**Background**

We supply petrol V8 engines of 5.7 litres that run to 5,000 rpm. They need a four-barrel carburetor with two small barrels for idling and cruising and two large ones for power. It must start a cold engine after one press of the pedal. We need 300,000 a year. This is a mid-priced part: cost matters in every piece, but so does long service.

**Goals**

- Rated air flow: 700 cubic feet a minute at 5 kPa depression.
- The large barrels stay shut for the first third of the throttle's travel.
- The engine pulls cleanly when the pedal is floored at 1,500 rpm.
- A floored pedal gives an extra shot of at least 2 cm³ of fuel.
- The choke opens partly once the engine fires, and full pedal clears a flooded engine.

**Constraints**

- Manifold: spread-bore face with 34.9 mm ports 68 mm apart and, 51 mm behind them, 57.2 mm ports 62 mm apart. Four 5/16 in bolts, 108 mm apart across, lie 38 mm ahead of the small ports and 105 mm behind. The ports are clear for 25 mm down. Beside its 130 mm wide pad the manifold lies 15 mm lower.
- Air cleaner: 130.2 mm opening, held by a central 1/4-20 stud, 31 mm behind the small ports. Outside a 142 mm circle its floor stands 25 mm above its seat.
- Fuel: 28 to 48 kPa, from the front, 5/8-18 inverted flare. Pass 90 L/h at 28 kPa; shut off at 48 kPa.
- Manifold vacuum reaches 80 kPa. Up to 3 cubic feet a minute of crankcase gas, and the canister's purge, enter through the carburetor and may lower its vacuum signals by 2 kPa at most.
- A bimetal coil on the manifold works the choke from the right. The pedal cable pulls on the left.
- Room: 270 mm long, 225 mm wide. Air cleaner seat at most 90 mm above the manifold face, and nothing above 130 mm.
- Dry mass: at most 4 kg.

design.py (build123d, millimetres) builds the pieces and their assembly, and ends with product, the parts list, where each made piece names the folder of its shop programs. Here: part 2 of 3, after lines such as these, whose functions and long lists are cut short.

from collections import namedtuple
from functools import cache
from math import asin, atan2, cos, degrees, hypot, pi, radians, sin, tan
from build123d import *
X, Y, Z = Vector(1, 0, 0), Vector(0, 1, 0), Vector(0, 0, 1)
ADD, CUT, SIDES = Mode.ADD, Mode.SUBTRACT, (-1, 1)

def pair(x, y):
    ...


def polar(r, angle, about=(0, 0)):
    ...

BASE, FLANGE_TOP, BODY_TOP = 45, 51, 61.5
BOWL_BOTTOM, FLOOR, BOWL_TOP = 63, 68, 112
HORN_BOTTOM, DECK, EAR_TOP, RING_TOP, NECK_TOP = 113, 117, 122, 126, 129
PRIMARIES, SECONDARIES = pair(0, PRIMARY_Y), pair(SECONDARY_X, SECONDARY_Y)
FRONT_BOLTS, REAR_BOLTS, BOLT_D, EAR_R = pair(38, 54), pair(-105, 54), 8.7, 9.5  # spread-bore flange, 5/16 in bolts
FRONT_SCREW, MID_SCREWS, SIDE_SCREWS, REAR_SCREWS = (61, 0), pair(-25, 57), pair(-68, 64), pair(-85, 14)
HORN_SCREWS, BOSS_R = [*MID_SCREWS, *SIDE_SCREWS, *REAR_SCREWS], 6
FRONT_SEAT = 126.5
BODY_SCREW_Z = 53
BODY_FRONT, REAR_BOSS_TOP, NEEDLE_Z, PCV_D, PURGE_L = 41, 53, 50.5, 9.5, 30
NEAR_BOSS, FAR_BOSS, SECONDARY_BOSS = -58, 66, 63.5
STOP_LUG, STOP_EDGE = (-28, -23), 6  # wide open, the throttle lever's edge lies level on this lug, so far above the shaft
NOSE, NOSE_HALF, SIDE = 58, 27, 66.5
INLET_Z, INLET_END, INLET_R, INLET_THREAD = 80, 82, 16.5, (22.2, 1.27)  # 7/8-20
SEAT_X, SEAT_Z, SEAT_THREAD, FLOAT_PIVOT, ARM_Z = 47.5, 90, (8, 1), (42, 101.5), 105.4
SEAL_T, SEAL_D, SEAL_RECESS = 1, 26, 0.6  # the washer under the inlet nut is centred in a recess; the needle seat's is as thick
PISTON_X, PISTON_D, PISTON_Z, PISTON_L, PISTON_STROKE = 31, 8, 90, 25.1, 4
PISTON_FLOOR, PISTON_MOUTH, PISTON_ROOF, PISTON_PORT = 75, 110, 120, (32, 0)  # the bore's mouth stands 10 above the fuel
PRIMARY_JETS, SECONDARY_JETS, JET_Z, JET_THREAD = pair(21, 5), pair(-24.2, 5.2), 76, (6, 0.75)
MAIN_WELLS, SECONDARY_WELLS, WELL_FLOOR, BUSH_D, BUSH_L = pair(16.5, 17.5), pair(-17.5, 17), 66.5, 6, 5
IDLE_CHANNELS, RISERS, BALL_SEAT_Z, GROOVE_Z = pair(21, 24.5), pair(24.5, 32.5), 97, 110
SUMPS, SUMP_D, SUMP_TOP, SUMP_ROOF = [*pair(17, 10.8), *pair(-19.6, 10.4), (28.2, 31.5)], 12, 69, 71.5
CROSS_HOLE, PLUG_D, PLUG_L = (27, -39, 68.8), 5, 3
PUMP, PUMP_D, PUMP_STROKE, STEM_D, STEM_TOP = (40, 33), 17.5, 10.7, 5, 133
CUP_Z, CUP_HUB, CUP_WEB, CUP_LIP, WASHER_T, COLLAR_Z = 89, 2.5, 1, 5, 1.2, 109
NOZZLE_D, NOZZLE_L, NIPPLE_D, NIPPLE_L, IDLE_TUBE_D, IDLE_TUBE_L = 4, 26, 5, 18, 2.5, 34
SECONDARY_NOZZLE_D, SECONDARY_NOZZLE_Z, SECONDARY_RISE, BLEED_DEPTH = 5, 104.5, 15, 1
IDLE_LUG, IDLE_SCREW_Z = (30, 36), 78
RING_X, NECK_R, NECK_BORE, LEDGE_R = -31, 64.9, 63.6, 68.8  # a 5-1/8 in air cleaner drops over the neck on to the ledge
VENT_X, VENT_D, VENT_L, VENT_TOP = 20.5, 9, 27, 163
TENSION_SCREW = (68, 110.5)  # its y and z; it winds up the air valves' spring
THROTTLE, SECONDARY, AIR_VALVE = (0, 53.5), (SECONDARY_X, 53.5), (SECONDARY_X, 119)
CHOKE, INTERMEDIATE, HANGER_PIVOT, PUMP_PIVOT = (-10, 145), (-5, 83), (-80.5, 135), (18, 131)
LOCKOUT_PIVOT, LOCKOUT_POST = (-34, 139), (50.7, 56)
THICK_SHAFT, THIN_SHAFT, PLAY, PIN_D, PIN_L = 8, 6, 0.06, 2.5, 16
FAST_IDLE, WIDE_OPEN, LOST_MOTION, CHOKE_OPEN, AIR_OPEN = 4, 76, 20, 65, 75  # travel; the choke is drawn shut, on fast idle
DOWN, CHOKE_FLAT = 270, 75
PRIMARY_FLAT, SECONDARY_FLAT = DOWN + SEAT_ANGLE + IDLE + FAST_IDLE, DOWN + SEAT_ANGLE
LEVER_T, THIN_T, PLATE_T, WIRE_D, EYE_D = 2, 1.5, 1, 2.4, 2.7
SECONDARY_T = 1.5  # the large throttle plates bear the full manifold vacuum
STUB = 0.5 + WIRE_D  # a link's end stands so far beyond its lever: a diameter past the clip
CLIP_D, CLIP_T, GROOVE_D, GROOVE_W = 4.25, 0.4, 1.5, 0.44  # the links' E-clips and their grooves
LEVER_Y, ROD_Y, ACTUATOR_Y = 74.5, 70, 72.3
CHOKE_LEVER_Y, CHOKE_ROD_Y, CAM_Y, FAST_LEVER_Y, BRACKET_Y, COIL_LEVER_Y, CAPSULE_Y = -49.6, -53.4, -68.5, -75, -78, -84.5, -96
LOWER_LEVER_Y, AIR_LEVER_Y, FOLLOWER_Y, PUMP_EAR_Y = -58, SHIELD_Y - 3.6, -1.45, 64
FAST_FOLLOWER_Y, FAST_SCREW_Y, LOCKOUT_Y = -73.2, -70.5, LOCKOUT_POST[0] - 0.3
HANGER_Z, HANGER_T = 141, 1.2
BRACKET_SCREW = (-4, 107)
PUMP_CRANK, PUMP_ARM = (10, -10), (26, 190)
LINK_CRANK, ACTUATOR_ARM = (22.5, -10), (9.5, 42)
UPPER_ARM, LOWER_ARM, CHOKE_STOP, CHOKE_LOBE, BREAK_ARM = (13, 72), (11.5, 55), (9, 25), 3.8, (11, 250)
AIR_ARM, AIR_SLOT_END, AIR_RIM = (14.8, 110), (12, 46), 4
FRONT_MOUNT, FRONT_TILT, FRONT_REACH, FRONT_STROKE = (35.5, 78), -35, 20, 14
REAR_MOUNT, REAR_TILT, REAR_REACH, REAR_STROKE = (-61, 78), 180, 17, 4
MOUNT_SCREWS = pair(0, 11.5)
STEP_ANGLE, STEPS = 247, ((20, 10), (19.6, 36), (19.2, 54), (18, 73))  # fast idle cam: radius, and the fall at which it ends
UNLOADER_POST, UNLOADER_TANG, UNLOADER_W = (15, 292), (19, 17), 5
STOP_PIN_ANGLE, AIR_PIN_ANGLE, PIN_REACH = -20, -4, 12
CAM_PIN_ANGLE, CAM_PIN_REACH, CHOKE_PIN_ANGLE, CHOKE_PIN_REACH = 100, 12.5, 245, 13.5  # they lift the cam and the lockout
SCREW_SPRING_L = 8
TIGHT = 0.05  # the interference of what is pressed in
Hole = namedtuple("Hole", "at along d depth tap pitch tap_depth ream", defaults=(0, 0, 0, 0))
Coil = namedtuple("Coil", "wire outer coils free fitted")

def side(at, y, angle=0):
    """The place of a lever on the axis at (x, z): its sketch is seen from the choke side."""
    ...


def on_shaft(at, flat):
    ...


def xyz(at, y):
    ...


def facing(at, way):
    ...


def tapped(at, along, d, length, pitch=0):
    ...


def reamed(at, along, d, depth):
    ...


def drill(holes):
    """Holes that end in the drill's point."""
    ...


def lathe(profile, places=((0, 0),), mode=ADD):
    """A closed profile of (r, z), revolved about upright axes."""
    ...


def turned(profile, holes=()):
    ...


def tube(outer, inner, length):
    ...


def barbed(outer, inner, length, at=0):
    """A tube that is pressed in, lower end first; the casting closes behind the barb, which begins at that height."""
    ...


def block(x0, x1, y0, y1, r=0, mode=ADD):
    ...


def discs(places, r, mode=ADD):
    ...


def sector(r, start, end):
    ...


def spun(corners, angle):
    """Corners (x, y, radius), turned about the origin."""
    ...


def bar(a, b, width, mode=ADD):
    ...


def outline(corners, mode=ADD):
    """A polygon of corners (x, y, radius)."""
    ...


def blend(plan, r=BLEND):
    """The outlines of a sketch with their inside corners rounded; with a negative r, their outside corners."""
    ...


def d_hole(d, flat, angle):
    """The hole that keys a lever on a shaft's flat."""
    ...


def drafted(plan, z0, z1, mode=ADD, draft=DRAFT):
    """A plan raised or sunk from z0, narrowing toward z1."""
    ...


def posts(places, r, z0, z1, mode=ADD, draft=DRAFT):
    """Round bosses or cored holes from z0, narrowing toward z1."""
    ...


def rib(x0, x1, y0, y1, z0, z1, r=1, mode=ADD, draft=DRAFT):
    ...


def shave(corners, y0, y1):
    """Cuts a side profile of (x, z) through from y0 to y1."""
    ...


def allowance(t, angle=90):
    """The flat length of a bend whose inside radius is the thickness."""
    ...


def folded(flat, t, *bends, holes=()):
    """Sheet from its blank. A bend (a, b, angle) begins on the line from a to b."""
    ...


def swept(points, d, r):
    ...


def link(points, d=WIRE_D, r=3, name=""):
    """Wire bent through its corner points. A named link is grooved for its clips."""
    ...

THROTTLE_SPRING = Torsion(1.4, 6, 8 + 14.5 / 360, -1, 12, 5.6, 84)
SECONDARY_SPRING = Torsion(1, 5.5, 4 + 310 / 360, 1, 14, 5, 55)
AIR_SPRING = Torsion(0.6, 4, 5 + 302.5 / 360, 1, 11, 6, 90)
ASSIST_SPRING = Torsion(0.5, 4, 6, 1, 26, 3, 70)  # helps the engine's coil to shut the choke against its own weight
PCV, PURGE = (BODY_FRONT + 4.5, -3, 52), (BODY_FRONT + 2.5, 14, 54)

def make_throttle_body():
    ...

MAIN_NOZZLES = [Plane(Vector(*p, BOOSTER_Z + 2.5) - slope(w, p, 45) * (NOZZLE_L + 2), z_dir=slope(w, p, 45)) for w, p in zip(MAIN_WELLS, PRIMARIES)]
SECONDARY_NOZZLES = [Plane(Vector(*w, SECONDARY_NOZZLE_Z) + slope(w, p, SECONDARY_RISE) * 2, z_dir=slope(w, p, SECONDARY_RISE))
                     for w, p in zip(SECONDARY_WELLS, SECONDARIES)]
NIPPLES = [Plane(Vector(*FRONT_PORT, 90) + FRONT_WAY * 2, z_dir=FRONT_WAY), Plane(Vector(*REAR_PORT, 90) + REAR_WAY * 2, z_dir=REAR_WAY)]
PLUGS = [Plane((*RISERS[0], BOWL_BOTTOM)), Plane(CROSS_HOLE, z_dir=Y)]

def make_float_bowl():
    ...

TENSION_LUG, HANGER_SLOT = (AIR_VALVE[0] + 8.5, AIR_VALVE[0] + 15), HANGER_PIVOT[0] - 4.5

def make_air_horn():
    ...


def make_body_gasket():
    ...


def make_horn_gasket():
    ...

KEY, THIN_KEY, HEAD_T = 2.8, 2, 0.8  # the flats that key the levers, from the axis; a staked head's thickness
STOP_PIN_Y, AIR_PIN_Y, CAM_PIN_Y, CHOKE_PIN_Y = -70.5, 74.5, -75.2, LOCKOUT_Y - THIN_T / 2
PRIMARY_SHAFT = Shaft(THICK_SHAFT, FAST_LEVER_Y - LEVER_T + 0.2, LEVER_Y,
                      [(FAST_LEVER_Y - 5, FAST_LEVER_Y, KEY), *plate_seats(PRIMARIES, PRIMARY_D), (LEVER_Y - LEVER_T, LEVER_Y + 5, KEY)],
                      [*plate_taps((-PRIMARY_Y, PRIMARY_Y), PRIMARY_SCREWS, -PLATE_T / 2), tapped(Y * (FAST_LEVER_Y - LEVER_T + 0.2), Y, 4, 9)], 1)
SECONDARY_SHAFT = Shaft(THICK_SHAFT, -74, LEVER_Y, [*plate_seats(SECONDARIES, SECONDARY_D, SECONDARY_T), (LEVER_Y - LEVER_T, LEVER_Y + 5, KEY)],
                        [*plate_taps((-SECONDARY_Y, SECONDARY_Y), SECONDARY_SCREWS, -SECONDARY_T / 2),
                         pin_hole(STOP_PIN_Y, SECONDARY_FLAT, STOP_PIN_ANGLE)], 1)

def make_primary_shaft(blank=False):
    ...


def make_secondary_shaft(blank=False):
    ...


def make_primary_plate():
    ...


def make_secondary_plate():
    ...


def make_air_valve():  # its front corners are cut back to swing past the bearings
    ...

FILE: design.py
# ---------------------------------------------------------------- throttle linkage
IDLE_EDGE, CABLE_EYE, SPRING_EYE = 18.5, (16, 36), (7.5, 39.5)  # for the pedal's cable and the car's own return spring
FAST_TILT, FAST_R, FAST_TAB, FAST_SCREW_L = 8, 12.7, 2, 16  # the screw lies under the shaft with its head to the front
HOOK_LEG, FINGER_BACK = 8, 6.2


def hook_eye(spring):
    """Where a torsion spring's hook stands from its shaft."""
    end = 270 + 360 * spring.turns
    return Vector(polar(HOOK_LEG, end + 90, polar(spring.r, end)))


def spring_hole(spring, place=Location()):
    """The hole on whose side the hook bears."""
    eye = hook_eye(spring)
    discs([(place * Pos(eye.rotate(Axis.Z, degrees((1.1 - spring.wire / 2) / eye.length)))).position], 1.1, CUT)


def make_throttle_lever():  # drawn at idle
    stop_edge = spun([(12, -STOP_EDGE, 4), (2 - STOP_LUG[0], -STOP_EDGE, 2)], 180 - FAST_IDLE - WIDE_OPEN)
    foot = BASE - THROTTLE[1]  # no part of it hangs below the flange
    with BuildSketch() as flat:
        outline([(-8, 6, 6), *stop_edge, (3, 45, 4), (22.5, 43, 6), (22.5, 31, 3), (IDLE_EDGE, 28, 2), (IDLE_EDGE, 2, 2), (27, 1, 4),
                 (27, foot, 4), (-8, foot, 8)])
        d_hole(THICK_SHAFT, KEY, PRIMARY_FLAT - FAST_IDLE)
        discs([polar(*PUMP_CRANK), polar(*LINK_CRANK)], EYE_D / 2, CUT)
        discs([CABLE_EYE], 2.5, CUT)
        discs([SPRING_EYE], 1.5, CUT)
    return folded(flat, LEVER_T)


def make_actuating_lever():  # loose on the secondary shaft; it guides the link, and its tab drags the secondaries shut
    turn, start, near, far = ACTUATOR_ARM[1] + LOST_MOTION, 8.3, FINGER_BACK + 0.2, FINGER_BACK + 5.2
    tip = start + allowance(THIN_T) + 2.5
    with BuildSketch() as plan:
        Circle(7)
        bar((0, 0), polar(*ACTUATOR_ARM), 7.5)
    with BuildSketch() as tab:
        outline([(-6, 0, 0.5), (start - 2, 0, 0.5), (start - 2, near, 0.8), (tip, near, 1), (tip, far, 1), (-1.5, far, 5)])
    with BuildSketch() as flat:
        add([blend(plan), Rot(0, 0, turn) * tab.sketch])
        Circle(THICK_SHAFT / 2 + 0.05, mode=CUT)
        discs([polar(*ACTUATOR_ARM)], EYE_D / 2, CUT)
    return folded(flat, THIN_T, (*[Vector(start, v).rotate(Axis.Z, turn) for v in (near, far)], -90))


def make_secondary_lever():  # the link meets its finger late
    with BuildSketch() as plan:
        Circle(7.5)
        bar((0, 0), hook_eye(SECONDARY_SPRING), 9.6)
        with Locations(Rot(0, 0, ACTUATOR_ARM[1] + LOST_MOTION)):
            block(0, 13.5, WIRE_D / 2, FINGER_BACK, 1.5)
    with BuildSketch() as flat:
        add(blend(plan, 1))
        d_hole(THICK_SHAFT, KEY, SECONDARY_FLAT)
        spring_hole(SECONDARY_SPRING)
    return folded(flat, LEVER_T)


def make_fast_idle_lever():  # at full throttle its tang meets the cam's post and opens a shut choke by 25 degrees
    start, upper, lower = FAST_TAB + LEVER_T, 4.3 - FAST_R, -4.3 - FAST_R
    tip = start - allowance(LEVER_T) - 6.5
    reach, way, half = *UNLOADER_TANG, UNLOADER_W / 2
    tang = spun([(13.5, -half, 1), (reach, -half, 2), (reach, half, 2), (8, half, 2)], way - FAST_TILT)
    with BuildSketch() as flat:
        outline([*tang, (3, 7.5, 6), (-7.5, 7.5, 7), (-7.5, upper + 2.2, 3), (start + 1.2, upper + 2.2, 1), (start + 1.2, upper, 1), (tip, upper, 2),
                 (tip, lower, 2), (10, lower, 4), (13.5, -8, 5)])
        d_hole(THICK_SHAFT, KEY, PRIMARY_FLAT - FAST_TILT)
        spring_hole(THROTTLE_SPRING, Rot(0, 0, -FAST_TILT))
    screw = Hole((FAST_TAB, -FAST_R, FAST_LEVER_Y - FAST_SCREW_Y), -X, 4.2, 4)
    return folded(flat, LEVER_T, ((start, upper), (start, lower), -90), holes=[screw])

def make_fast_idle_follower():  # loose on the primary shaft: the screw presses its tail, and so its nose on to a step of the cam
    t, turn = THIN_T, STEP_ANGLE - 90 - FAST_TILT
    step = (Vector(polar(STEPS[0][0], STEP_ANGLE, INTERMEDIATE)) - Vector(THROTTLE)).rotate(Axis.Z, 90 - STEP_ANGLE)
    neck, heel, upper, lower = step.X - 1.5 * t, FAST_TAB + SCREW_SPRING_L - FAST_SCREW_L - 2 * t, 3.2 - FAST_R, -3.2 - FAST_R
    nose, tail = neck + allowance(t) + 3.7, heel + allowance(t) + 4.5
    with BuildSketch() as flat:
        outline([(6.5, -6.5, 6.4), (6.5, 6.5, 6.4),
                 *spun([(4, step.Y, 2), (nose, step.Y, 1), (nose, step.Y + 6, 1), (neck - 2, step.Y + 6, 1)], turn),
                 (heel - 4.5, -4, 4), (heel - 4.5, lower, 3), (tail, lower, 1), (tail, upper, 1), (heel - 1, upper, 1), (heel - 1, -6.5, 1)])
        Circle(THICK_SHAFT / 2 + 0.05, mode=CUT)
    line = [corner[:2] for corner in spun([(neck, step.Y, 0), (neck, step.Y + 6, 0)], turn)]
    return folded(flat, t, (*line, -90), ((heel, lower), (heel, upper), -90))


PUMP_BEND, PUMP_KNEE_Y = 6.5, 48


def make_pump_lever():  # two eyes straddle the boss, and the arm passes round the flange bolt's socket
    r, nose, eye = 1.5 * LEVER_T, STEM_TOP - PUMP_PIVOT[1], polar(*PUMP_ARM)
    web = PUMP_BEND + allowance(LEVER_T) + LEVER_Y - 2 * LEVER_T  # in the blank, the web's place at y lies at web - y
    ear, knee = web - PUMP_EAR_Y - LEVER_T, web - PUMP_KNEE_Y
    inner_eye = ear + allowance(LEVER_T) + PUMP_BEND
    reach = Vector(PUMP) - Vector(PUMP_PIVOT[0] + PUMP_BEND + 2 * r, PUMP_KNEE_Y)
    angle = degrees(atan2(reach.X, -reach.Y) + asin(r / reach.length))
    tip = knee + allowance(LEVER_T, angle) + (reach.length ** 2 - r ** 2) ** 0.5
    with BuildSketch() as flat:
        outline([(eye[0] - 4.6, eye[1] - 5.4, 4), (0, -4.5, 8), (inner_eye + 4.5, -4.5, 3.5), (inner_eye + 4.5, 4.5, 3.5), (ear - 2, 4.5, 0.9),
                 (ear - 2, 6.5, 0.9), (tip - 7, 6.5, 1), (tip - 3, nose, 1), (tip + 3, nose, 2), (tip + 3, 12, 3), (-2, 12, 6),
                 (eye[0] - 5.5, eye[1] + 4, 4)])
        discs([(0, 0), (inner_eye, 0), eye], EYE_D / 2, CUT)
    return folded(flat, LEVER_T, ((PUMP_BEND, -4.5), (PUMP_BEND, 12), 90, ((ear, -4.5), (ear, 4.5), 90), ((knee, 6.5), (knee, 12), -round(angle, 1))))


LINK_PIN, CRANK_PIN = (polar(r, angle + FAST_IDLE, THROTTLE) for r, angle in (LINK_CRANK, PUMP_CRANK))
ACTUATOR_PIN, PUMP_PIN = polar(*ACTUATOR_ARM, SECONDARY), polar(*PUMP_ARM, PUMP_PIVOT)


def make_secondary_link():
    y = LEVER_Y + 5.5
    return link([xyz(LINK_PIN, LEVER_Y - LEVER_T - STUB), xyz(LINK_PIN, y), xyz(ACTUATOR_PIN, y),
                 xyz(ACTUATOR_PIN, ACTUATOR_Y - THIN_T - STUB)], name="Secondary link")


def make_pump_rod():  # cranked inward, to pass the nut of the cable's stud
    low, high = xyz(CRANK_PIN, ROD_Y), xyz(PUMP_PIN, ROD_Y)
    crank = [low + (high - low) * share - Y * inward for share, inward in ((0.16, 0), (0.27, 5), (0.61, 5), (0.72, 0))]
    return link([xyz(CRANK_PIN, LEVER_Y + STUB), low, *crank, high, xyz(PUMP_PIN, LEVER_Y + STUB)], name="Pump rod")


def torsion(spring):
    """A torsion spring about z: one leg lies along -x under the coils, the other ends in a hook along the shaft."""
    d, r = spring.wire, spring.r
    height, eye = -spring.way * spring.turns * 1.1 * d, hook_eye(spring)
    top = Vector(*polar(r, 270 + 360 * spring.turns), height)
    with BuildPart() as part:
        z0, z1 = min(0, height) - d / 2, max(0, height) + d / 2
        lathe([(r - d / 2, z0), (r + d / 2, z0), (r + d / 2, z1), (r - d / 2, z1)])
        add(Solid.make_cylinder(d / 2 - 0.01, spring.leg, Plane((0, -r, 0), z_dir=-X)))
        add(swept([top, eye + Z * height, eye + Z * (height - spring.way * spring.hook)], d - 0.02, 2 * d))
    return part.part


def make_throttle_spring():
    return torsion(THROTTLE_SPRING)


def make_secondary_spring():
    return torsion(SECONDARY_SPRING)


def make_air_valve_spring():
    return torsion(AIR_SPRING)


def make_assist_spring():
    return torsion(ASSIST_SPRING)


# ---------------------------------------------------------------- choke and capsules
UPPER_PIN, LOWER_PIN, BREAK_PIN = polar(*UPPER_ARM, CHOKE), polar(*LOWER_ARM, INTERMEDIATE), polar(*BREAK_ARM, INTERMEDIATE)
AIR_PIN = polar(*AIR_ARM, AIR_VALVE)
FRONT_PIN, REAR_PIN = polar(-FRONT_REACH, FRONT_TILT, FRONT_MOUNT), polar(-REAR_REACH, REAR_TILT, REAR_MOUNT)
EAR_HALF, LINK_Y, PLUNGER_Y, TANG_Y = 18, CAPSULE_Y - 3.3, CAPSULE_Y + 0.8, -89.7
TO_SCREW = Vector(BRACKET_SCREW) - Vector(INTERMEDIATE)  # the assist spring's leg lies against the head of the bracket's screw, 9.5 across
ASSIST_LEG = degrees(atan2(TO_SCREW.Y, TO_SCREW.X) + asin((ASSIST_SPRING.r + (ASSIST_SPRING.wire + 9.5) / 2) / TO_SCREW.length))
ASSIST_PLACE = Rot(0, 0, ASSIST_LEG) * Rot(0, 180, 0)


def choke_lever(d, key, *arms):
    with BuildSketch() as plan:
        Circle(d / 2 + 3)
        for arm in arms:
            bar((0, 0), polar(*arm), 2 * CHOKE_LOBE)
    with BuildSketch() as flat:
        add(blend(plan))
        d_hole(d, key, CHOKE_FLAT)
        discs([polar(*arms[0])], WIRE_D / 2 + 0.1, CUT)
    return folded(flat, THIN_T)


def make_upper_choke_lever():
    return choke_lever(THIN_SHAFT, THIN_KEY, UPPER_ARM)


def make_lower_choke_lever():
    return choke_lever(THICK_SHAFT, 3, LOWER_ARM, CHOKE_STOP)


def make_choke_rod():  # its lower hook is shut in between the lever and the bowl's wall
    y = LOWER_LEVER_Y + 2.5
    return link([xyz(UPPER_PIN, CHOKE_LEVER_Y + STUB), xyz(UPPER_PIN, CHOKE_ROD_Y), (-6, CHOKE_ROD_Y, 146), (-15, y, 122), (-15, y, 110),
                 xyz(LOWER_PIN, y), xyz(LOWER_PIN, LOWER_LEVER_Y - 2.2)], name="Choke rod")


def make_coil_lever():  # the front capsule's rod presses its tang down, which cracks the choke open
    rear, front, start = 9.5, 18.5, 12.5
    tip = start + allowance(LEVER_T) + 3
    with BuildSketch() as flat:
        outline([(-19, -7, 3), (-2.5, 9, 3), (-3, 19, 3), (5, 19, 3), (rear - 2.4, start - 1.2, 1), (rear, start - 1.2, 1), (rear, tip, 1),
                 (front, tip, 1), (front, 8.5, 1.5), (11, 7.5, 1.5), (12, 1, 3), (22, -4, 8), (23, -17, 5), (14, -25, 4), (0, -21, 3),
                 (-8, -28, 4), (-15, -21, 4), (-9, -12, 2)])
        d_hole(THIN_SHAFT, THIN_KEY, CHOKE_FLAT)
        discs([polar(*BREAK_ARM)], EYE_D / 2, CUT)
        discs([(-10, -5)], 1.6, CUT)  # takes the rod of the manifold's choke coil
        spring_hole(ASSIST_SPRING, ASSIST_PLACE)
    return folded(flat, LEVER_T, ((front, start), (rear, start), 90))


def make_fast_idle_cam():  # loose on its shaft: the pin lifts it as the choke shuts, and it falls by its weight once the follower lets go
    hub, boss, bore, pin = CAM_Y - BRACKET_Y - 0.3, CAM_Y + SIDE, THICK_SHAFT / 2 + 0.08, (PIN_D + TIGHT) / 2
    with BuildSketch() as plan:
        Circle(8.5)
        outline([(-3, 0, 1), (7, -4, 1), (24, 14, 10), (42, 18, 1.5), (37, 26, 25), (28.5, 33.5, 1), (19, 20, 10), (-3, 7, 1)])
        for r, fall in STEPS:
            sector(r, STEP_ANGLE - 7, STEP_ANGLE + fall)
    with BuildSketch() as notch:  # the pin's lost motion
        outline([*spun([(14, pin, 0.5), (0, pin, 0.5)], CAM_PIN_ANGLE), *spun([(0, -pin, 0.5), (14, -pin, 0.5)], CAM_PIN_ANGLE - CHOKE_OPEN - 3)])
    with BuildPart() as cam:
        drafted(plan, 0, 4)
        posts([(0, 0)], 7.5, 4, hub)
        posts([(0, 0)], 6.5, 0, boss)
        posts([polar(*UNLOADER_POST)], UNLOADER_W / 2, 4, hub)
        posts([polar(*UNLOADER_POST)], 1.1, hub, 2, CUT)
        drafted(notch, hub, 4, CUT, 0.55)
        lathe([(0, boss), (bore + 0.03, boss), (bore, 0), (bore + 0.1, hub), (0, hub)], mode=CUT)
    return cam.part


def make_lockout_lever():  # its toe stands over the far air valve until the choke's pin lifts its finger, near the end of the travel
    t, start, half = THIN_T, 4.5, 3.7
    toe, sole = LOCKOUT_PIVOT[1] - DECK - 0.3, CHOKE[1] + (THIN_SHAFT - PLAY) / 2 - LOCKOUT_PIVOT[1]
    second = start + allowance(t) + LOCKOUT_POST[1] - LOCKOUT_POST[0] + 0.6 - 2 * t
    eye = second + allowance(t) + start
    with BuildSketch() as plan:
        sector(toe, 254, 272)
        outline([(-half, -12, 1), (-half, eye + half, 3), (half, eye + half, 3), (half, start - 1.3, 1.2), (half + 2.3, start - 1.3, 1.2), (9, 8, 2),
                 (19, sole + 4.5, 3), (27, sole + 4.5, 1.5), (27, sole, 1.5), (20, sole, 2), (7.5, 0.8, 3), (half, -6, 4), (0, -14, 1)])
    with BuildSketch() as flat:
        add(blend(blend(plan, 1), -0.8))
        discs([(0, 0), (0, eye)], EYE_D / 2, CUT)
    return folded(flat, t, ((half, start), (-half, start), -90, ((half, second), (-half, second), -90)))


def make_bracket():
    t, centre = LEVER_T, BRACKET_Y - CAPSULE_Y - 2 * LEVER_T + allowance(LEVER_T)
    ears = [Pos(*polar(-2 * t, tilt, mount)) * Rot(0, 0, tilt) for mount, tilt in ((REAR_MOUNT, REAR_TILT), (FRONT_MOUNT, FRONT_TILT))]
    on = lambda ear, u, v: tuple((ear * Pos(u, v)).position)[:2]
    rear, front = ([(*on(ear, u, EAR_HALF * s), r) for u, s, r in ((centre + 11, -1, 12), (centre + 11, 1, 12))] for ear in ears)
    with BuildSketch() as flat:
        outline([*rear, (-30, REAR_MOUNT[1] - EAR_HALF, 8), (-20, 68, 8), (*on(ears[1], -6, -EAR_HALF), 3), *front, (*on(ears[1], -24, EAR_HALF), 10),
                 (BRACKET_SCREW[0], 116, 8), (-18, 106, 10), (-33, REAR_MOUNT[1] + EAR_HALF, 10)])
        discs([INTERMEDIATE], THIN_SHAFT / 2 + 0.05, CUT)
        discs([BRACKET_SCREW], 2.75, CUT)
        for ear in ears:
            discs([on(ear, centre, 0)], 6.6, CUT)
            discs([on(ear, centre, v) for _, v in MOUNT_SCREWS], 1.7, CUT)
    return folded(flat, t, *[(on(ear, 0, -EAR_HALF), on(ear, 0, EAR_HALF), 90) for ear in ears])


def capsule_place(mount, tilt):
    """A capsule's mounting face: z runs toward its plunger's eye, y is the product's."""
    return Pos(xyz(mount, CAPSULE_Y)) * Rot(0, -90 - tilt, 0)


def capsule(profile, stroke, tail):
    nipple, length = tail[0], tail[1] + HOSE_GRIP
    with BuildPart() as shell:
        lathe(profile)
        fillet(shell.edges().filter_by(GeomType.CIRCLE).filter_by_position(Axis.Z, -40, -1), 1.3)
        lathe([(0, -3), (8, -3), (8, -5.1 - stroke), (0, -5.1 - stroke)], mode=CUT)
        Cylinder(3.6, 12, mode=CUT)
        add(Solid.make_cylinder(NIPPLE_D / 2, length, nipple))
        add([Solid.make_cylinder(1.5, length, nipple), Solid.make_cylinder(1.5, -nipple.origin.Z, Plane.XY.offset(nipple.origin.Z))], mode=CUT)
        drill([Hole((y, 0, 0), -Z, 2.5, 5, 3, 0.5, 4.6) for _, y in MOUNT_SCREWS])
    return shell.part


def plunger(reach, slot):
    with BuildPart() as part:
        lathe([(0, -5), (7.9, -5), (7.9, -3), (3.5, -3), (3.5, 3), (0, 3)])
        with BuildSketch(Plane.XZ):
            block(-3.4, 3.4, 0, reach + 3.6, 1.5)
            bar((0, reach), (0, reach - slot), EYE_D, CUT) if slot else discs([(0, reach)], EYE_D / 2, CUT)
        extrude(amount=0.75, both=True)
    return part.part


FRONT_TAIL, REAR_TAIL, HOSE_GRIP = (Plane((0, 0, -24), z_dir=Y), 10), (Plane((0, 0, -31), z_dir=-X), 5), 10  # nipples, and where the hose begins


def make_front_capsule():
    return capsule([(0, -28), (7.5, -28), (9, -26.5), (9.5, -20), (14.5, -19), (16, -15), (19, -14), (20, -11), (22.5, -10), (22.5, -5), (19.5, -4),
                    (18, 0), (6.4, 0), (6.4, 2), (0, 2)],
                   FRONT_STROKE, FRONT_TAIL)


def make_rear_capsule():
    return capsule([(0, -35), (4.5, -35), (4.5, -27), (11, -26), (12.5, -22), (18, -20.5), (20.5, -14), (23.5, -13), (23.5, -8), (19, -7), (17, 0),
                    (6.4, 0), (6.4, 6), (0, 6)],
                   REAR_STROKE, REAR_TAIL)


def make_break_link():
    return link([xyz(REAR_PIN, PLUNGER_Y + STUB), xyz(REAR_PIN, LINK_Y), (-41, LINK_Y, 63), (-30.5, LINK_Y, 63), (-29.5, LINK_Y, 76),
                 xyz(BREAK_PIN, COIL_LEVER_Y - 5), xyz(BREAK_PIN, COIL_LEVER_Y + STUB)], name="Break link")


def make_air_valve_rod():
    y = AIR_LEVER_Y - THIN_T - 2.6
    return link([xyz(AIR_PIN, AIR_LEVER_Y + STUB), xyz(AIR_PIN, y), (-58, y, 120), (-20, TANG_Y, 108.5), (-12, TANG_Y, 109), (16.5, TANG_Y, 100.5),
                 (18, LINK_Y, 97.5), xyz(FRONT_PIN, LINK_Y), xyz(FRONT_PIN, PLUNGER_Y + STUB)], name="Air valve rod")


def make_air_valve_lever():  # its slot is straight
    ends = polar(*AIR_ARM), polar(*AIR_SLOT_END)
    with BuildSketch() as plan:
        Circle(6)
        SlotArc(Edge.make_three_point_arc(ends[0], polar(12.8, 75), ends[1]), 2 * AIR_RIM)
        bar((0, 0), polar(10, 75), 6)
        bar(*ends, 2 * AIR_RIM)
    with BuildSketch() as flat:
        add(blend(plan, 1))
        bar(*ends, EYE_D, CUT)
        d_hole(THIN_SHAFT, THIN_KEY, DOWN)
    return folded(flat, THIN_T)


# ---------------------------------------------------------------- secondary metering
CAM_HUB, CAM_NOSE, CAM_REACH, CAM_ANGLE, CAM_W = 4.6, 3, 4.6, 17, 6.4  # the rods lift in step with the air valves, by 5.7 in all
HANGER_SCREW, ROD_HEAD, HANGER_LIFT = (-57, 2.6), 1.2, 7.5  # degrees, at which the follower's heel stops it with the rods still in their jets
SECONDARY_ROD = [(0, -72), (0.8, -72), (0.8, -68.5), (1.3, -67), (1.6, -63), (1.6, 0), (2.6, 0), (2.6, ROD_HEAD), (0, ROD_HEAD)]


def make_air_valve_cam():
    lean = 90 - degrees(asin((CAM_HUB - CAM_NOSE) / CAM_REACH))
    nose = polar(CAM_REACH, CAM_ANGLE)
    with BuildSketch() as plan:
        Circle(CAM_HUB)
        discs([nose], CAM_NOSE)
        Polygon(polar(CAM_HUB, CAM_ANGLE - lean), polar(CAM_NOSE, CAM_ANGLE - lean, nose), polar(CAM_NOSE, CAM_ANGLE + lean, nose),
                polar(CAM_HUB, CAM_ANGLE + lean), align=None)
    with BuildPart() as cam:
        drafted(plan, 0, CAM_W, draft=0.6)
        with BuildSketch():
            Circle(THIN_SHAFT / 2)
            block(-4, 4, -4, -THIN_KEY - 0.02, mode=CUT)
        extrude(amount=CAM_W, mode=CUT)
    return cam.part


def make_cam_follower():
    sole = AIR_VALVE[1] + CAM_HUB - 0.03
    start, (x, z) = HANGER_Z - 2 * THIN_T, HANGER_PIVOT
    tip, x0, x1 = start + allowance(THIN_T) + 5.9, HANGER_SCREW[0] - 6, HANGER_SCREW[0] + 6
    back = HANGER_SLOT + 0.05 - x
    heel = [(x + u, z + v, r) for u, v, r in spun([(1, 10, 1.5), (back, 10, 1), (back, 5, 2)], -HANGER_LIFT)]
    with BuildSketch() as flat:
        outline([(x - 4, z - 4, 3.5), (-70, z - 4, 5), (-61, sole, 3), (-42, sole, 2), (-42, 130, 2), (x1, 135, 2), (x1, tip, 2), (x0, tip, 2),
                 (x0, start - 2, 1), (-72, start - 2, 3), (x + 3, z + 4, 3), *heel])
        discs([HANGER_PIVOT], EYE_D / 2, CUT)
    screw = Hole((HANGER_SCREW[0], HANGER_Z, FOLLOWER_Y - HANGER_SCREW[1]), -Y, 3.2, 3)
    return folded(flat, THIN_T, ((x1, start), (x0, start), -90), holes=[screw])


def make_rod_hanger():
    rear, neck, tip, half, (x, y) = -74.5, -41, -20.8, 6, SECONDARY_JETS[0]
    edge = half + allowance(HANGER_T) + 8.8
    eye = half + allowance(HANGER_T) + HANGER_Z - HANGER_T - HANGER_PIVOT[1]
    ear = [(HANGER_PIVOT[0] - 4, edge, 3), (HANGER_PIVOT[0] - 4, eye - 3.6, 3), (rear, eye - 3.6, 0.8)]  # a second eye on the pivot
    with BuildSketch() as flat:
        right = [(neck, -edge, 4), (neck, 1.2 - half, 0.5), (neck + 2, 1.2 - half, 0.7), (neck + 4, -9, 2), (tip, -9, 1),
                 (tip, y - 1.8, 0.6), (x - 1.8, y - 1.8, 1.75), (x - 1.8, y + 1.8, 1.75), (tip, y + 1.8, 0.6)]
        outline([(rear, -edge, 2), *right, *[(x, -y, r) for x, y, r in right[::-1]], *ear])
        discs([HANGER_SCREW], 1.7, CUT)
        discs([(RING_X + 0.7, 0)], 4.3, CUT)  # passes the air cleaner's stud at either end of the lift
        discs([(HANGER_PIVOT[0], eye)], EYE_D / 2, CUT)
        discs(pair(-53, edge - 4.5), 1, CUT)
    return folded(flat, HANGER_T, ((rear, -half), (neck, -half), -90), ((neck, half), (rear, half), -90))


def make_secondary_rod():
    return turned(SECONDARY_ROD)


# ---------------------------------------------------------------- fuel inlet and float
NUT_AF, NUT_HEX, NUT_D, NUT_END, NUT_THREAD, NUT_BORE, FILTER_SEAT = 25.4, 7, 20, 42, 12, 16.5, 14
NUT_RELIEF, NUT_PORT, SOCKET_D, SOCKET_L = 10.1, 8, 14.2, 2.8
FLARE_THREAD, FLARE_TAPPED, FLARE_BORE, FLARE_Z = (15.9, 1.41), 9, 14.5, 28  # 5/8-18 inverted flare for 3/8 in tube
ORIFICE_D, ORIFICE_Z, SEAT_TOP, SEAT_BORE, JET_TOP, SLOT_W, SLOT_DEPTH = 3.2, 1, 10, 4.6, 4, 1.5, 1.2
PRIMARY_BORE, SECONDARY_BORE = 1.8, 3.4  # of the jets
FLOAT_T, ARM_HALF, FLOAT_BOX, FLOAT_DROP = 0.6, 11.5, (-19, 13, 76, 109.5), 11  # it shuts the needle with the fuel near z = 100


def make_inlet_nut():
    with BuildPart() as nut:
        with BuildSketch():
            RegularPolygon(NUT_AF / 2, 6, major_radius=False)
        extrude(amount=NUT_HEX)
        major, r, crest, bore = INLET_THREAD[0] / 2, NUT_D / 2, FLARE_THREAD[0] / 2, FLARE_BORE / 2
        lathe([(0, -NUT_THREAD), (major - 1, -NUT_THREAD), (major, 1 - NUT_THREAD), (major, -3), (NUT_RELIEF, -3), (NUT_RELIEF, 0), (r, 0),
               (r, NUT_END - 0.5), (r - 0.5, NUT_END), (0, NUT_END)])
        lathe([(0, FLARE_Z), (SOCKET_D / 2, FLARE_Z), (SOCKET_D / 2, FLARE_Z + SOCKET_L), (bore, FLARE_Z + SOCKET_L), (bore, NUT_END - FLARE_TAPPED),
               (crest, NUT_END - FLARE_TAPPED), (crest, NUT_END), (0, NUT_END)], mode=CUT)
        lathe([(0, -NUT_THREAD), (NUT_BORE / 2, -NUT_THREAD), (NUT_BORE / 2, FILTER_SEAT), (NUT_PORT / 2, FILTER_SEAT), (NUT_PORT / 2, FLARE_Z),
               (0, FLARE_Z)], mode=CUT)
    return nut.part


FLARE_SEAT = [(SOCKET_D / 2 + 0.045, 0), (SOCKET_D / 2 + 0.045, 3), (6, 3), (4, 5.2), (3.5, 5.2), (3.5, 0)]


def make_flare_seat():  # pressed in, and clamped on its shoulder by the fuel line's nut
    return turned(FLARE_SEAT)


def make_filter():  # its pores are drawn as slots
    with BuildPart() as element:
        lathe([(0, 0), (7, 0), (7, 24), (7.9, 24), (7.9, 26), (4, 26), (4, 2), (0, 2)])
        with Locations((0, 0, 13)):
            Box(16, 2.5, 18, mode=CUT)
    return element.part

def slotted(profile, holes, top, width=SLOT_W):
    with BuildPart() as part:
        lathe(profile)
        drill(holes)
        with Locations((0, 0, top)):
            Box(12, width, 2 * SLOT_DEPTH, mode=CUT)
    return part.part


def plug_profile(thread, length, head_d, head):
    r = thread[0] / 2
    root = r - 0.7 * thread[1]
    return [(0, -length), (root, -length), (r, r - root - length), (r, -1.5), (root, -1.5), (root, 0), (head_d / 2, 0), (head_d / 2, head), (0, head)]


SEAT_PROFILE, JET_PROFILE = plug_profile(SEAT_THREAD, 6.5, 10.5, SEAT_TOP), plug_profile(JET_THREAD, 5.5, 7.5, JET_TOP)
SEAT_HOLES = [Hole((0, 0, SEAT_TOP), -Z, SEAT_BORE, SEAT_TOP - ORIFICE_Z - 0.3 * (SEAT_BORE - ORIFICE_D)),
              Hole((0, 0, SEAT_TOP), -Z, ORIFICE_D, 17.5),
              *[Hole(Z * (ORIFICE_Z + 1.8) - way * 6, way, 3, 12) for way in (X, Y)]]
TIP = [(0, 0), (0.5, 0), (2, 1.5), (2, 2.6), (0, 2.6)]  # a 90 degree cone
TIP_L, TIP_SINK = TIP[-1][1], ORIFICE_D / 2 - TIP[1][0]
NEEDLE_L, NECK_L, NEEDLE_LIFT = ARM_Z - SEAT_Z - ORIFICE_Z + TIP_SINK, 1.3, 0.93  # the float arm's fork lies in the neck
NEEDLE = [(0, 1.4), (0.9, 1.4), (0.9, TIP_L), (2, TIP_L), (2.2, 5), (2.2, NEEDLE_L - 1), (1.5, NEEDLE_L - 1), (1.5, NEEDLE_L), (1, NEEDLE_L),
          (1, NEEDLE_L + NECK_L), (1.9, NEEDLE_L + NECK_L), (1.9, NEEDLE_L + NECK_L + 1), (0, NEEDLE_L + NECK_L + 1)]


def jet_holes(bore):
    return [Hole((0, 0, -5.5), Z, max(bore + 0.2, 3), 5.7), Hole((0, 0, -5.5), Z, bore, 11)]


def make_needle_seat():
    return slotted(SEAT_PROFILE, SEAT_HOLES, SEAT_TOP)


def make_float_needle():
    return turned(NEEDLE)


def make_needle_tip():  # fluorocarbon rubber, bonded to the needle in its mould
    return turned(TIP) - make_float_needle()


def make_primary_jet():
    return slotted(JET_PROFILE, jet_holes(PRIMARY_BORE), JET_TOP)


def make_secondary_jet():
    return slotted(JET_PROFILE, jet_holes(SECONDARY_BORE), JET_TOP)


def make_float_arm():
    x, half = FLOAT_PIVOT[0], ARM_HALF
    eye = half + allowance(FLOAT_T) + ARM_Z - FLOAT_T - FLOAT_PIVOT[1]
    with BuildSketch() as flat:
        right = [(1, -7, 2), (14, -7, 0.5), (14, 1 - half, 1.5), (x - 3.2, 1 - half, 0.4), (x - 3.2, -eye - 3, 2.5), (x + 3.2, -eye - 3, 2.5),
                 (x + 3.2, -3.5, 1), (51.5, -3.5, 1), (51.5, -1.1, 0.5), (SEAT_X - 2.4, -1.1, 1)]
        outline([*right, *[(x, -y, r) for x, y, r in right[::-1]]])
        block(17, 39, -8.2, 8.2, 1.5, CUT)
        discs([(6.5, 0)], 2.5, CUT)
        discs(pair(x, eye), 1.1, CUT)
    return folded(flat, FLOAT_T, ((x - 3.2, -half), (x + 3.2, -half), -90), ((x + 3.2, half), (x - 3.2, half), -90))


def moulded_float():
    rear, front, bottom, top = FLOAT_BOX
    with BuildPart() as body:
        for start, end in ((rear, bottom), (-3, top)):
            rib(start, front, -ARM_HALF, ARM_HALF, ARM_Z + FLOAT_T, end, 4)
        shave([(front - 7, bottom), (front + 1, bottom), (front + 1, bottom + 9)], -12, 12)
        sole = Plane.XY.offset(SUMP_ROOF).location  # in a dry bowl it lies flat on the sumps
        split(bisect_by=Plane(side(FLOAT_PIVOT, 0, -FLOAT_DROP) * side(FLOAT_PIVOT, 0).inverse() * sole))
    return body.part


def make_float():  # closed-cell nitrile
    return moulded_float() - Pos(0, 0, ARM_Z) * make_float_arm()


def make_float_pin():  # its upper leg lies under the gasket
    x, z = FLOAT_PIVOT
    return link([(x, 17.5, z), (x, -16.9, z), (x, -16.9, BOWL_TOP - 1), (x, 17.5, BOWL_TOP - 1)], 2, 2)


# ---------------------------------------------------------------- primary metering, pump and tubes
PISTON_TOP = PISTON_Z + PISTON_L
PRIMARY_ROD = [(0, -41), (0.35, -41), (0.35, -37.5), (0.55, -36.5), (0.55, -33), (0.8, -32), (0.8, 0), (1.5, 0), (1.5, 0.4), (0, 0.4)]
PISTON_R = (PISTON_D - PLAY) / 2
PISTON = [(0, 0), (PISTON_R, 0), (PISTON_R, PISTON_L - 0.4), (PISTON_R - 0.4, PISTON_L), (0, PISTON_L)]
PISTON_HOLES = [tapped((0, 0, PISTON_L), -Z, 3, 6.5)]
MIXTURE_HEAD, NEEDLE_SLOT = BODY_FRONT - 0.05 + SCREW_SPRING_L, 1.2
MIXTURE_NEEDLE = [(0, -30.5), (0.7, -30.5), (1.2, -25.5), (1.2, -22), (1.5, -21), (2, -20.5), (2, -6), (1.77, -6), (1.77, 0), (3.5, 0), (3.5, 3),
                  (0, 3)]
SPIGOT_R, SPIGOT_Z, COLLAR_TOP = 5.6, COLLAR_Z - 0.8, COLLAR_Z + 1.2  # the spigot under the collar centres the duration spring
STEM = [(0, CUP_Z - 6.5), (STEM_D / 2, CUP_Z - 6.5), (STEM_D / 2, SPIGOT_Z), (SPIGOT_R, SPIGOT_Z), (SPIGOT_R, COLLAR_Z), (6.5, COLLAR_Z),
        (6.5, COLLAR_TOP), (STEM_D / 2, COLLAR_TOP), (STEM_D / 2, STEM_TOP), (0, STEM_TOP)]
PCV_R = PCV_D / 2 + 0.04
PCV_NIPPLE = [(3.25, 0), (PCV_R - 0.2, 0), (PCV_R, 1), (PCV_R - 0.2, 1), (PCV_R - 0.2, 2.5), (PCV_R, 2.5), (PCV_R, 28), (5.4, 28.7), (5.4, 30.5),
              (4.5, 33), (3.25, 33)]
BUSH = [(0, 0), (BUSH_D / 2 - 0.2, 0), ((BUSH_D + TIGHT) / 2, 0.8), ((BUSH_D + TIGHT) / 2, BUSH_L), (0, BUSH_L)]
BUSH_HOLES = [reamed((0, 0, BUSH_L), -Z, IDLE_TUBE_D, BUSH_L + 1)]
BALL_Z, RETAINER_Z = BALL_SEAT_Z + 0.6, BOWL_TOP - 0.4
CHECK_SPRING_Z = BALL_Z + 1.3
COILS = {"Pump spring": Coil(0.7, 11.8, 5, 33.5, CUP_Z - CUP_WEB - FLOOR),
         "Duration spring": Coil(1, 13.5, 4, 29.5, COLLAR_Z - CUP_Z - WASHER_T),
         "Check spring": Coil(0.2, 3.4, 8, 9.2, RETAINER_Z - 6 - CHECK_SPRING_Z),  # holds against the venturi's suction
         "Piston spring": Coil(0.4, 5.8, 8, 20, PISTON_Z - PISTON_FLOOR),
         "Filter spring": Coil(0.6, 11, 4, 15, INLET_END + SEAL_T - NUT_THREAD - NOSE - 2),  # lets fuel past a blocked filter
         "Screw spring": Coil(0.7, 5.9, 4, 10.5, SCREW_SPRING_L)}


def make_power_piston():
    return turned(PISTON, PISTON_HOLES)


def make_piston_hanger():  # two of them hold the rods' heads between them
    x, y = PRIMARY_JETS[1][0] - PISTON_X, PRIMARY_JETS[1][1]
    with BuildSketch() as flat:
        outline([(x - 2.6, -y - 2.4, 2), (x + 3, -y - 2.4, 2), (4, -3.5, 3), (4, 3.5, 3), (x + 3, y + 2.4, 2), (x - 2.6, y + 2.4, 2)])
        Circle(1.6, mode=CUT)
        discs(pair(x, y), 0.85, CUT)
    return folded(flat, PLATE_T)


def make_primary_rod():
    return turned(PRIMARY_ROD)


def make_mixture_needle():
    return slotted(MIXTURE_NEEDLE, [], 3, NEEDLE_SLOT)


def make_limiter_cap():  # its finger meets the throttle body within one turn
    with BuildPart() as cap:
        lathe([(3.45, 0), (5.8, 0), (5.6, 5), (4.8, 6), (0, 6), (0, 3), (3.45, 3)])
        rib(4.5, 8, -1, 1, 0, 5, 0.6)
        rib(5.5, 8, -1, 1, 0, -5, 0.6)
    return cap.part


def make_pump_stem():  # slides through the cup against the duration spring
    return turned(STEM)


def make_pump_cup():  # as it rises, its thin skirt leaves the wall and lets the well refill; its hub centres the spring
    r, hole, hub = PUMP_D / 2, STEM_D / 2 - 0.15, 5
    return turned([(hole, 0), (r - 0.8, 0), (r + 0.25, -CUP_LIP), (r - 0.6, -CUP_LIP), (r - 1.45, -CUP_WEB), (hub + 0.1, -CUP_WEB), (hub, -CUP_HUB),
                   (hole, -CUP_HUB)])


def make_nozzle():
    return barbed(NOZZLE_D + TIGHT, 3, NOZZLE_L)


def make_secondary_nozzle():
    return barbed(SECONDARY_NOZZLE_D + TIGHT, 4, NOZZLE_L)


def make_idle_tube():
    return barbed(IDLE_TUBE_D + 0.02, 1, IDLE_TUBE_L, IDLE_TUBE_L - BUSH_L)


def make_idle_bush():  # closes the top of a main well and carries its idle tube
    return turned(BUSH, BUSH_HOLES)


def make_vent_tube():
    return barbed(VENT_D + TIGHT, 7.1, VENT_L)


def make_vacuum_nipple():
    return barbed(NIPPLE_D + TIGHT, 3.1, NIPPLE_L)


def make_purge_tube():
    return barbed(NIPPLE_D + TIGHT, 3.1, PURGE_L)


def make_pcv_nipple():
    return turned(PCV_NIPPLE)


def make_coil_spring(name):  # drawn as the room that its coils fill
    coil = COILS[name]
    return tube(coil.outer, coil.outer - 2 * coil.wire, coil.fitted)


# ---------------------------------------------------------------- bought parts
def make_pan_screw(d, length):
    r, k = {3: (2.8, 2.4), 4: (4, 3.1), 5: (4.75, 3.7)}[d]
    with BuildPart() as screw:
        lathe([(0, -length), (0.38 * d, -length), (d / 2, 0.12 * d - length), (d / 2, 0), (r, 0), (r, 0.45 * k), (0.87 * r, 0.8 * k), (0.6 * r, k),
               (0, k)])
        with Locations((0, 0, k)):
            Box(d, d / 5, k, mode=CUT)
            Box(d / 5, d, k, mode=CUT)
    return screw.part


def make_set_screw(d, length):
    socket = extrude(RegularPolygon(d / 4, 6, False), -0.38 * d)
    return turned([(0, -length), (0.4 * d, -length), (d / 2, 0.1 * d - length), (d / 2, 0), (0, 0)]) - socket


def make_cup_plug(d, t):  # drawn as driven in; free, it is 0.2 larger
    r = (d + TIGHT) / 2
    return turned([(r - t, 0), (r, 0), (r, PLUG_L - t / 2), (r - t / 2, PLUG_L), (0, PLUG_L), (0, PLUG_L - t), (r - t, PLUG_L - t)])


def make_nut(d, across, height, insert=0):
    with BuildPart() as nut:
        with BuildSketch():
            RegularPolygon(across / 2, 6, major_radius=False)
        extrude(amount=height)
        if insert:
            lathe([(0, height), (across / 2 - 0.15, height), (across / 2 - 0.15, height + insert - 0.4), (across / 2 - 0.55, height + insert),
                   (0, height + insert)])
        Cylinder(d / 2, 20, mode=CUT)
    return nut.part


def make_spring_pin():  # drawn as driven in; free, it is 0.3 larger
    with BuildPart() as pin:
        add(tube(PIN_D + TIGHT, PIN_D - 1, PIN_L))
        add(Solid.make_box(2, 0.2, PIN_L, Plane((0, -0.1, 0))), mode=CUT)
    return pin.part


def make_clip():  # drawn sprung open, its mouth as wide as the groove; free, the mouth is narrower
    with BuildPart() as clip:
        with BuildSketch():
            Circle(CLIP_D / 2)
            bar((0, 0), (0, -CLIP_D), GROOVE_D, CUT)
        extrude(amount=CLIP_T)
    return clip.part


def make_hose(start, end, *through):
    """Vacuum hose from one nipple to another, stretched over each."""
    a, b = (p.origin + p.z_dir * (HOSE_GRIP + 0.5) for p in (start, end))
    path = Wire([Line(start.origin, a), Spline(a, *through, b, tangents=(start.z_dir, -end.z_dir)), Line(b, end.origin)])
    return Solid.sweep(Face(Wire.make_circle(4, start), [Wire.make_circle(2, start)]), path)


def make_leg():  # a bench stand, pulled out before fitting; its slit peg is drawn sprung into the bolt hole and is larger when free
    with BuildPart() as leg:
        with BuildSketch():
            RegularPolygon(9.5, 6, rotation=10)
        extrude(amount=BASE)
        chamfer(leg.edges().group_by(Axis.Z)[0], 0.8)
        posts([(0, 0)], BOLT_D / 2 + TIGHT, BASE, BASE + 7.5, draft=0)
        rib(-1, 1, -5, 5, BASE + 8, BASE, 0.5, CUT)
    return leg.part


def along(plane, distance, place=Location()):
    return Plane(place * plane.offset(distance).location)


def screw_seats(place, spec, t=PLATE_T):
    return [place * Pos(hole.at) * Pos(0, 0, t) for hole in spec.holes if hole.tap == 3]


# Each clip with the side from which it is pushed on
CLIPS = [("Pump rod", PUMP_PIN, LEVER_Y + 0.5, Z), ("Pump rod", CRANK_PIN, LEVER_Y + 0.5, -Z),
         ("Secondary link", LINK_PIN, LEVER_Y - LEVER_T - 0.1, -Z), ("Secondary link", ACTUATOR_PIN, ACTUATOR_Y - THIN_T - 0.1, Z),
         ("Air valve rod", FRONT_PIN, PLUNGER_Y + 0.5, -Z), ("Air valve rod", AIR_PIN, AIR_LEVER_Y + 0.5, Z),
         ("Break link", REAR_PIN, PLUNGER_Y + 0.5, Z), ("Break link", BREAK_PIN, COIL_LEVER_Y + 0.5, -Z),
         ("Choke rod", UPPER_PIN, CHOKE_LEVER_Y + 0.5, Z)]

if __name__ == "__main__":
    primary, secondary, air = on_shaft(THROTTLE, PRIMARY_FLAT), on_shaft(SECONDARY, SECONDARY_FLAT), on_shaft(AIR_VALVE, DOWN)
    choke, fast_lever = on_shaft(CHOKE, CHOKE_FLAT), side(THROTTLE, FAST_LEVER_Y, FAST_TILT)
    front, rear = capsule_place(FRONT_MOUNT, FRONT_TILT), capsule_place(REAR_MOUNT, REAR_TILT)
    inlet, fast_screw = facing((INLET_END + SEAL_T, 0, INLET_Z), X), fast_lever * facing((FAST_TAB, -FAST_R, FAST_LEVER_Y - FAST_SCREW_Y), X)
    idle_screw = facing((IDLE_EDGE + 25 - SCREW_SPRING_L, LEVER_Y - 1, IDLE_SCREW_Z), X)
    needles = [facing((MIXTURE_HEAD, y, NEEDLE_Z), X) for _, y in IDLE_CHANNELS]
    spring_seats = [*(needle * Pos(0, 0, -SCREW_SPRING_L) for needle in needles), idle_screw, fast_screw]
    dropped = side(FLOAT_PIVOT, 0, FLOAT_DROP) * side(FLOAT_PIVOT, 0).inverse()  # the bowl is dry
    stop_way, air_way, cam_way, choke_way = (xyz(polar(1, a), 0) for a in (STOP_PIN_ANGLE, AIR_PIN_ANGLE, CAM_PIN_ANGLE, CHOKE_PIN_ANGLE))
    throttle_spring, secondary_spring = side(THROTTLE, NEAR_BOSS - 1), side(SECONDARY, SECONDARY_BOSS + 1.2)
    assist_spring = side(INTERMEDIATE, BRACKET_Y - LEVER_T - 0.4) * ASSIST_PLACE
    air_spring, tension_screw = side(AIR_VALVE, TENSION_SCREW[0], 90), facing((AIR_VALVE[0] + AIR_SPRING.r + AIR_SPRING.wire / 2, *TENSION_SCREW), X)
    m3x5, m3x6, m3x8, m5x16, m5x20 = (make_pan_screw(*size) for size in ((3, 5), (3, 6), (3, 8), (5, 16), (5, 20)))
    primary_plate, secondary_plate, air_valve = make_primary_plate(), make_secondary_plate(), make_air_valve()
    nozzle, secondary_nozzle, nipple = make_nozzle(), make_secondary_nozzle(), make_vacuum_nipple()
    primary_jet, secondary_jet, primary_rod, secondary_rod = make_primary_jet(), make_secondary_jet(), make_primary_rod(), make_secondary_rod()
    needle, cap, screw_spring, idle_tube = make_mixture_needle(), make_limiter_cap(), make_coil_spring("Screw spring"), make_idle_tube()
    pin, clip, leg, ball, plug = make_spring_pin(), make_clip(), make_leg(), Sphere(2), make_set_screw(6, 6)
    idle_bush, sump_plug, passage_plug = make_idle_bush(), make_cup_plug(SUMP_D, 0.8), make_cup_plug(PLUG_D, 0.5)
    piston_hanger, check_spring, rod_clip = make_piston_hanger(), make_coil_spring("Check spring"), tube(7.5, 3.2, 0.4)
    keeper, float_needle = Pos(PISTON_X, 0, PISTON_TOP + PLATE_T + 0.5), Pos(SEAT_X, 0, ARM_Z - NEEDLE_L + NEEDLE_LIFT)
    assembly = Compound(children=[
        Pos() * make_throttle_body(),  # Throttle body-1
        Pos(0, 0, BODY_TOP) * make_body_gasket(),  # Body gasket-1
        Pos() * make_float_bowl(),  # Float bowl-1
        Pos(0, 0, BOWL_TOP) * make_horn_gasket(),  # Horn gasket-1
        Pos() * make_air_horn(),  # Air horn-1
        *[facing((*p, BODY_SCREW_Z), -Z) * m5x20 for p in MID_SCREWS],  # Body screw
        *[Pos(*p, DECK) * m5x16 for p in HORN_SCREWS],  # Horn screw
        Pos(*FRONT_SCREW, FRONT_SEAT) * make_pan_screw(5, 25),  # Front screw-1
        Pos(VENT_X, 0, VENT_TOP - VENT_L) * make_vent_tube(),  # Vent tube-1
        facing(Vector(PCV) - X * PCV_D, X) * make_pcv_nipple(),  # PCV nipple-1
        facing(Vector(PURGE) - X * 5, X) * make_purge_tube(),  # Purge tube-1

        *[p.location * nipple for p in NIPPLES],  # Vacuum nipple
        *[p.location * nozzle for p in MAIN_NOZZLES],  # Nozzle

        *[p.location * secondary_nozzle for p in SECONDARY_NOZZLES],  # Secondary nozzle
        *[Pos(*p, GROOVE_Z - BUSH_L) * idle_bush for p in MAIN_WELLS],  # Idle bush
        *[Pos(*p, GROOVE_Z - IDLE_TUBE_L) * idle_tube for p in MAIN_WELLS],  # Idle tube
        *[Pos(*p, BOWL_BOTTOM + 0.2) * sump_plug for p in SUMPS],  # Sump plug
        *[p.offset(0.6).location * passage_plug for p in PLUGS],  # Passage plug
        *[Pos(*p, JET_Z) * primary_jet for p in PRIMARY_JETS],  # Primary jet
        *[Pos(*p, JET_Z) * secondary_jet for p in SECONDARY_JETS],  # Secondary jet
        *[p * needle for p in needles],  # Mixture needle
        *[p * cap for p in needles],  # Limiter cap
        *[p * screw_spring for p in spring_seats],  # Screw spring
        idle_screw * Pos(0, 0, SCREW_SPRING_L) * make_pan_screw(4, 25),  # Idle speed screw-1
        primary * make_primary_shaft(),  # Primary shaft-1
        *[primary * Pos(*p, -PLATE_T / 2) * primary_plate for p in PRIMARIES],  # Primary plate
        secondary * make_secondary_shaft(),  # Secondary shaft-1
        *[secondary * Pos(0, y, -SECONDARY_T / 2) * secondary_plate for _, y in SECONDARIES],  # Secondary plate
        *[p * m3x5 for p in screw_seats(primary, PRIMARY_SHAFT) + screw_seats(secondary, SECONDARY_SHAFT, SECONDARY_T)],  # Plate screw
        side(THROTTLE, LEVER_Y, FAST_IDLE) * make_throttle_lever(),  # Throttle lever-1
        side(SECONDARY, ACTUATOR_Y) * make_actuating_lever(),  # Actuating lever-1
        Pos() * make_secondary_link(),  # Secondary link-1
        side(SECONDARY, LEVER_Y) * make_secondary_lever(),  # Secondary lever-1
        secondary_spring * make_secondary_spring(),  # Secondary spring-1
        throttle_spring * make_throttle_spring(),  # Throttle spring-1
        side(THROTTLE, FAST_FOLLOWER_Y, FAST_TILT) * make_fast_idle_follower(),  # Fast idle follower-1
        fast_lever * make_fast_idle_lever(),  # Fast idle lever-1
        fast_screw * Pos(0, 0, SCREW_SPRING_L) * make_pan_screw(4, FAST_SCREW_L),  # Fast idle screw-1
        fast_lever * Plane((FAST_TAB - LEVER_T, -FAST_R, FAST_LEVER_Y - FAST_SCREW_Y), Y, -X).location * make_nut(4, 7, 3.2),  # Fast idle nut-1
        side(THROTTLE, FAST_LEVER_Y - LEVER_T) * tube(9, 4.3, 0.8),  # Lever washer-1
        side(THROTTLE, FAST_LEVER_Y - LEVER_T - 0.8) * make_pan_screw(4, 8),  # Lever screw-1
        facing(xyz(SECONDARY, STOP_PIN_Y) + stop_way * (PIN_REACH - PIN_L), stop_way) * pin,  # Pin-1
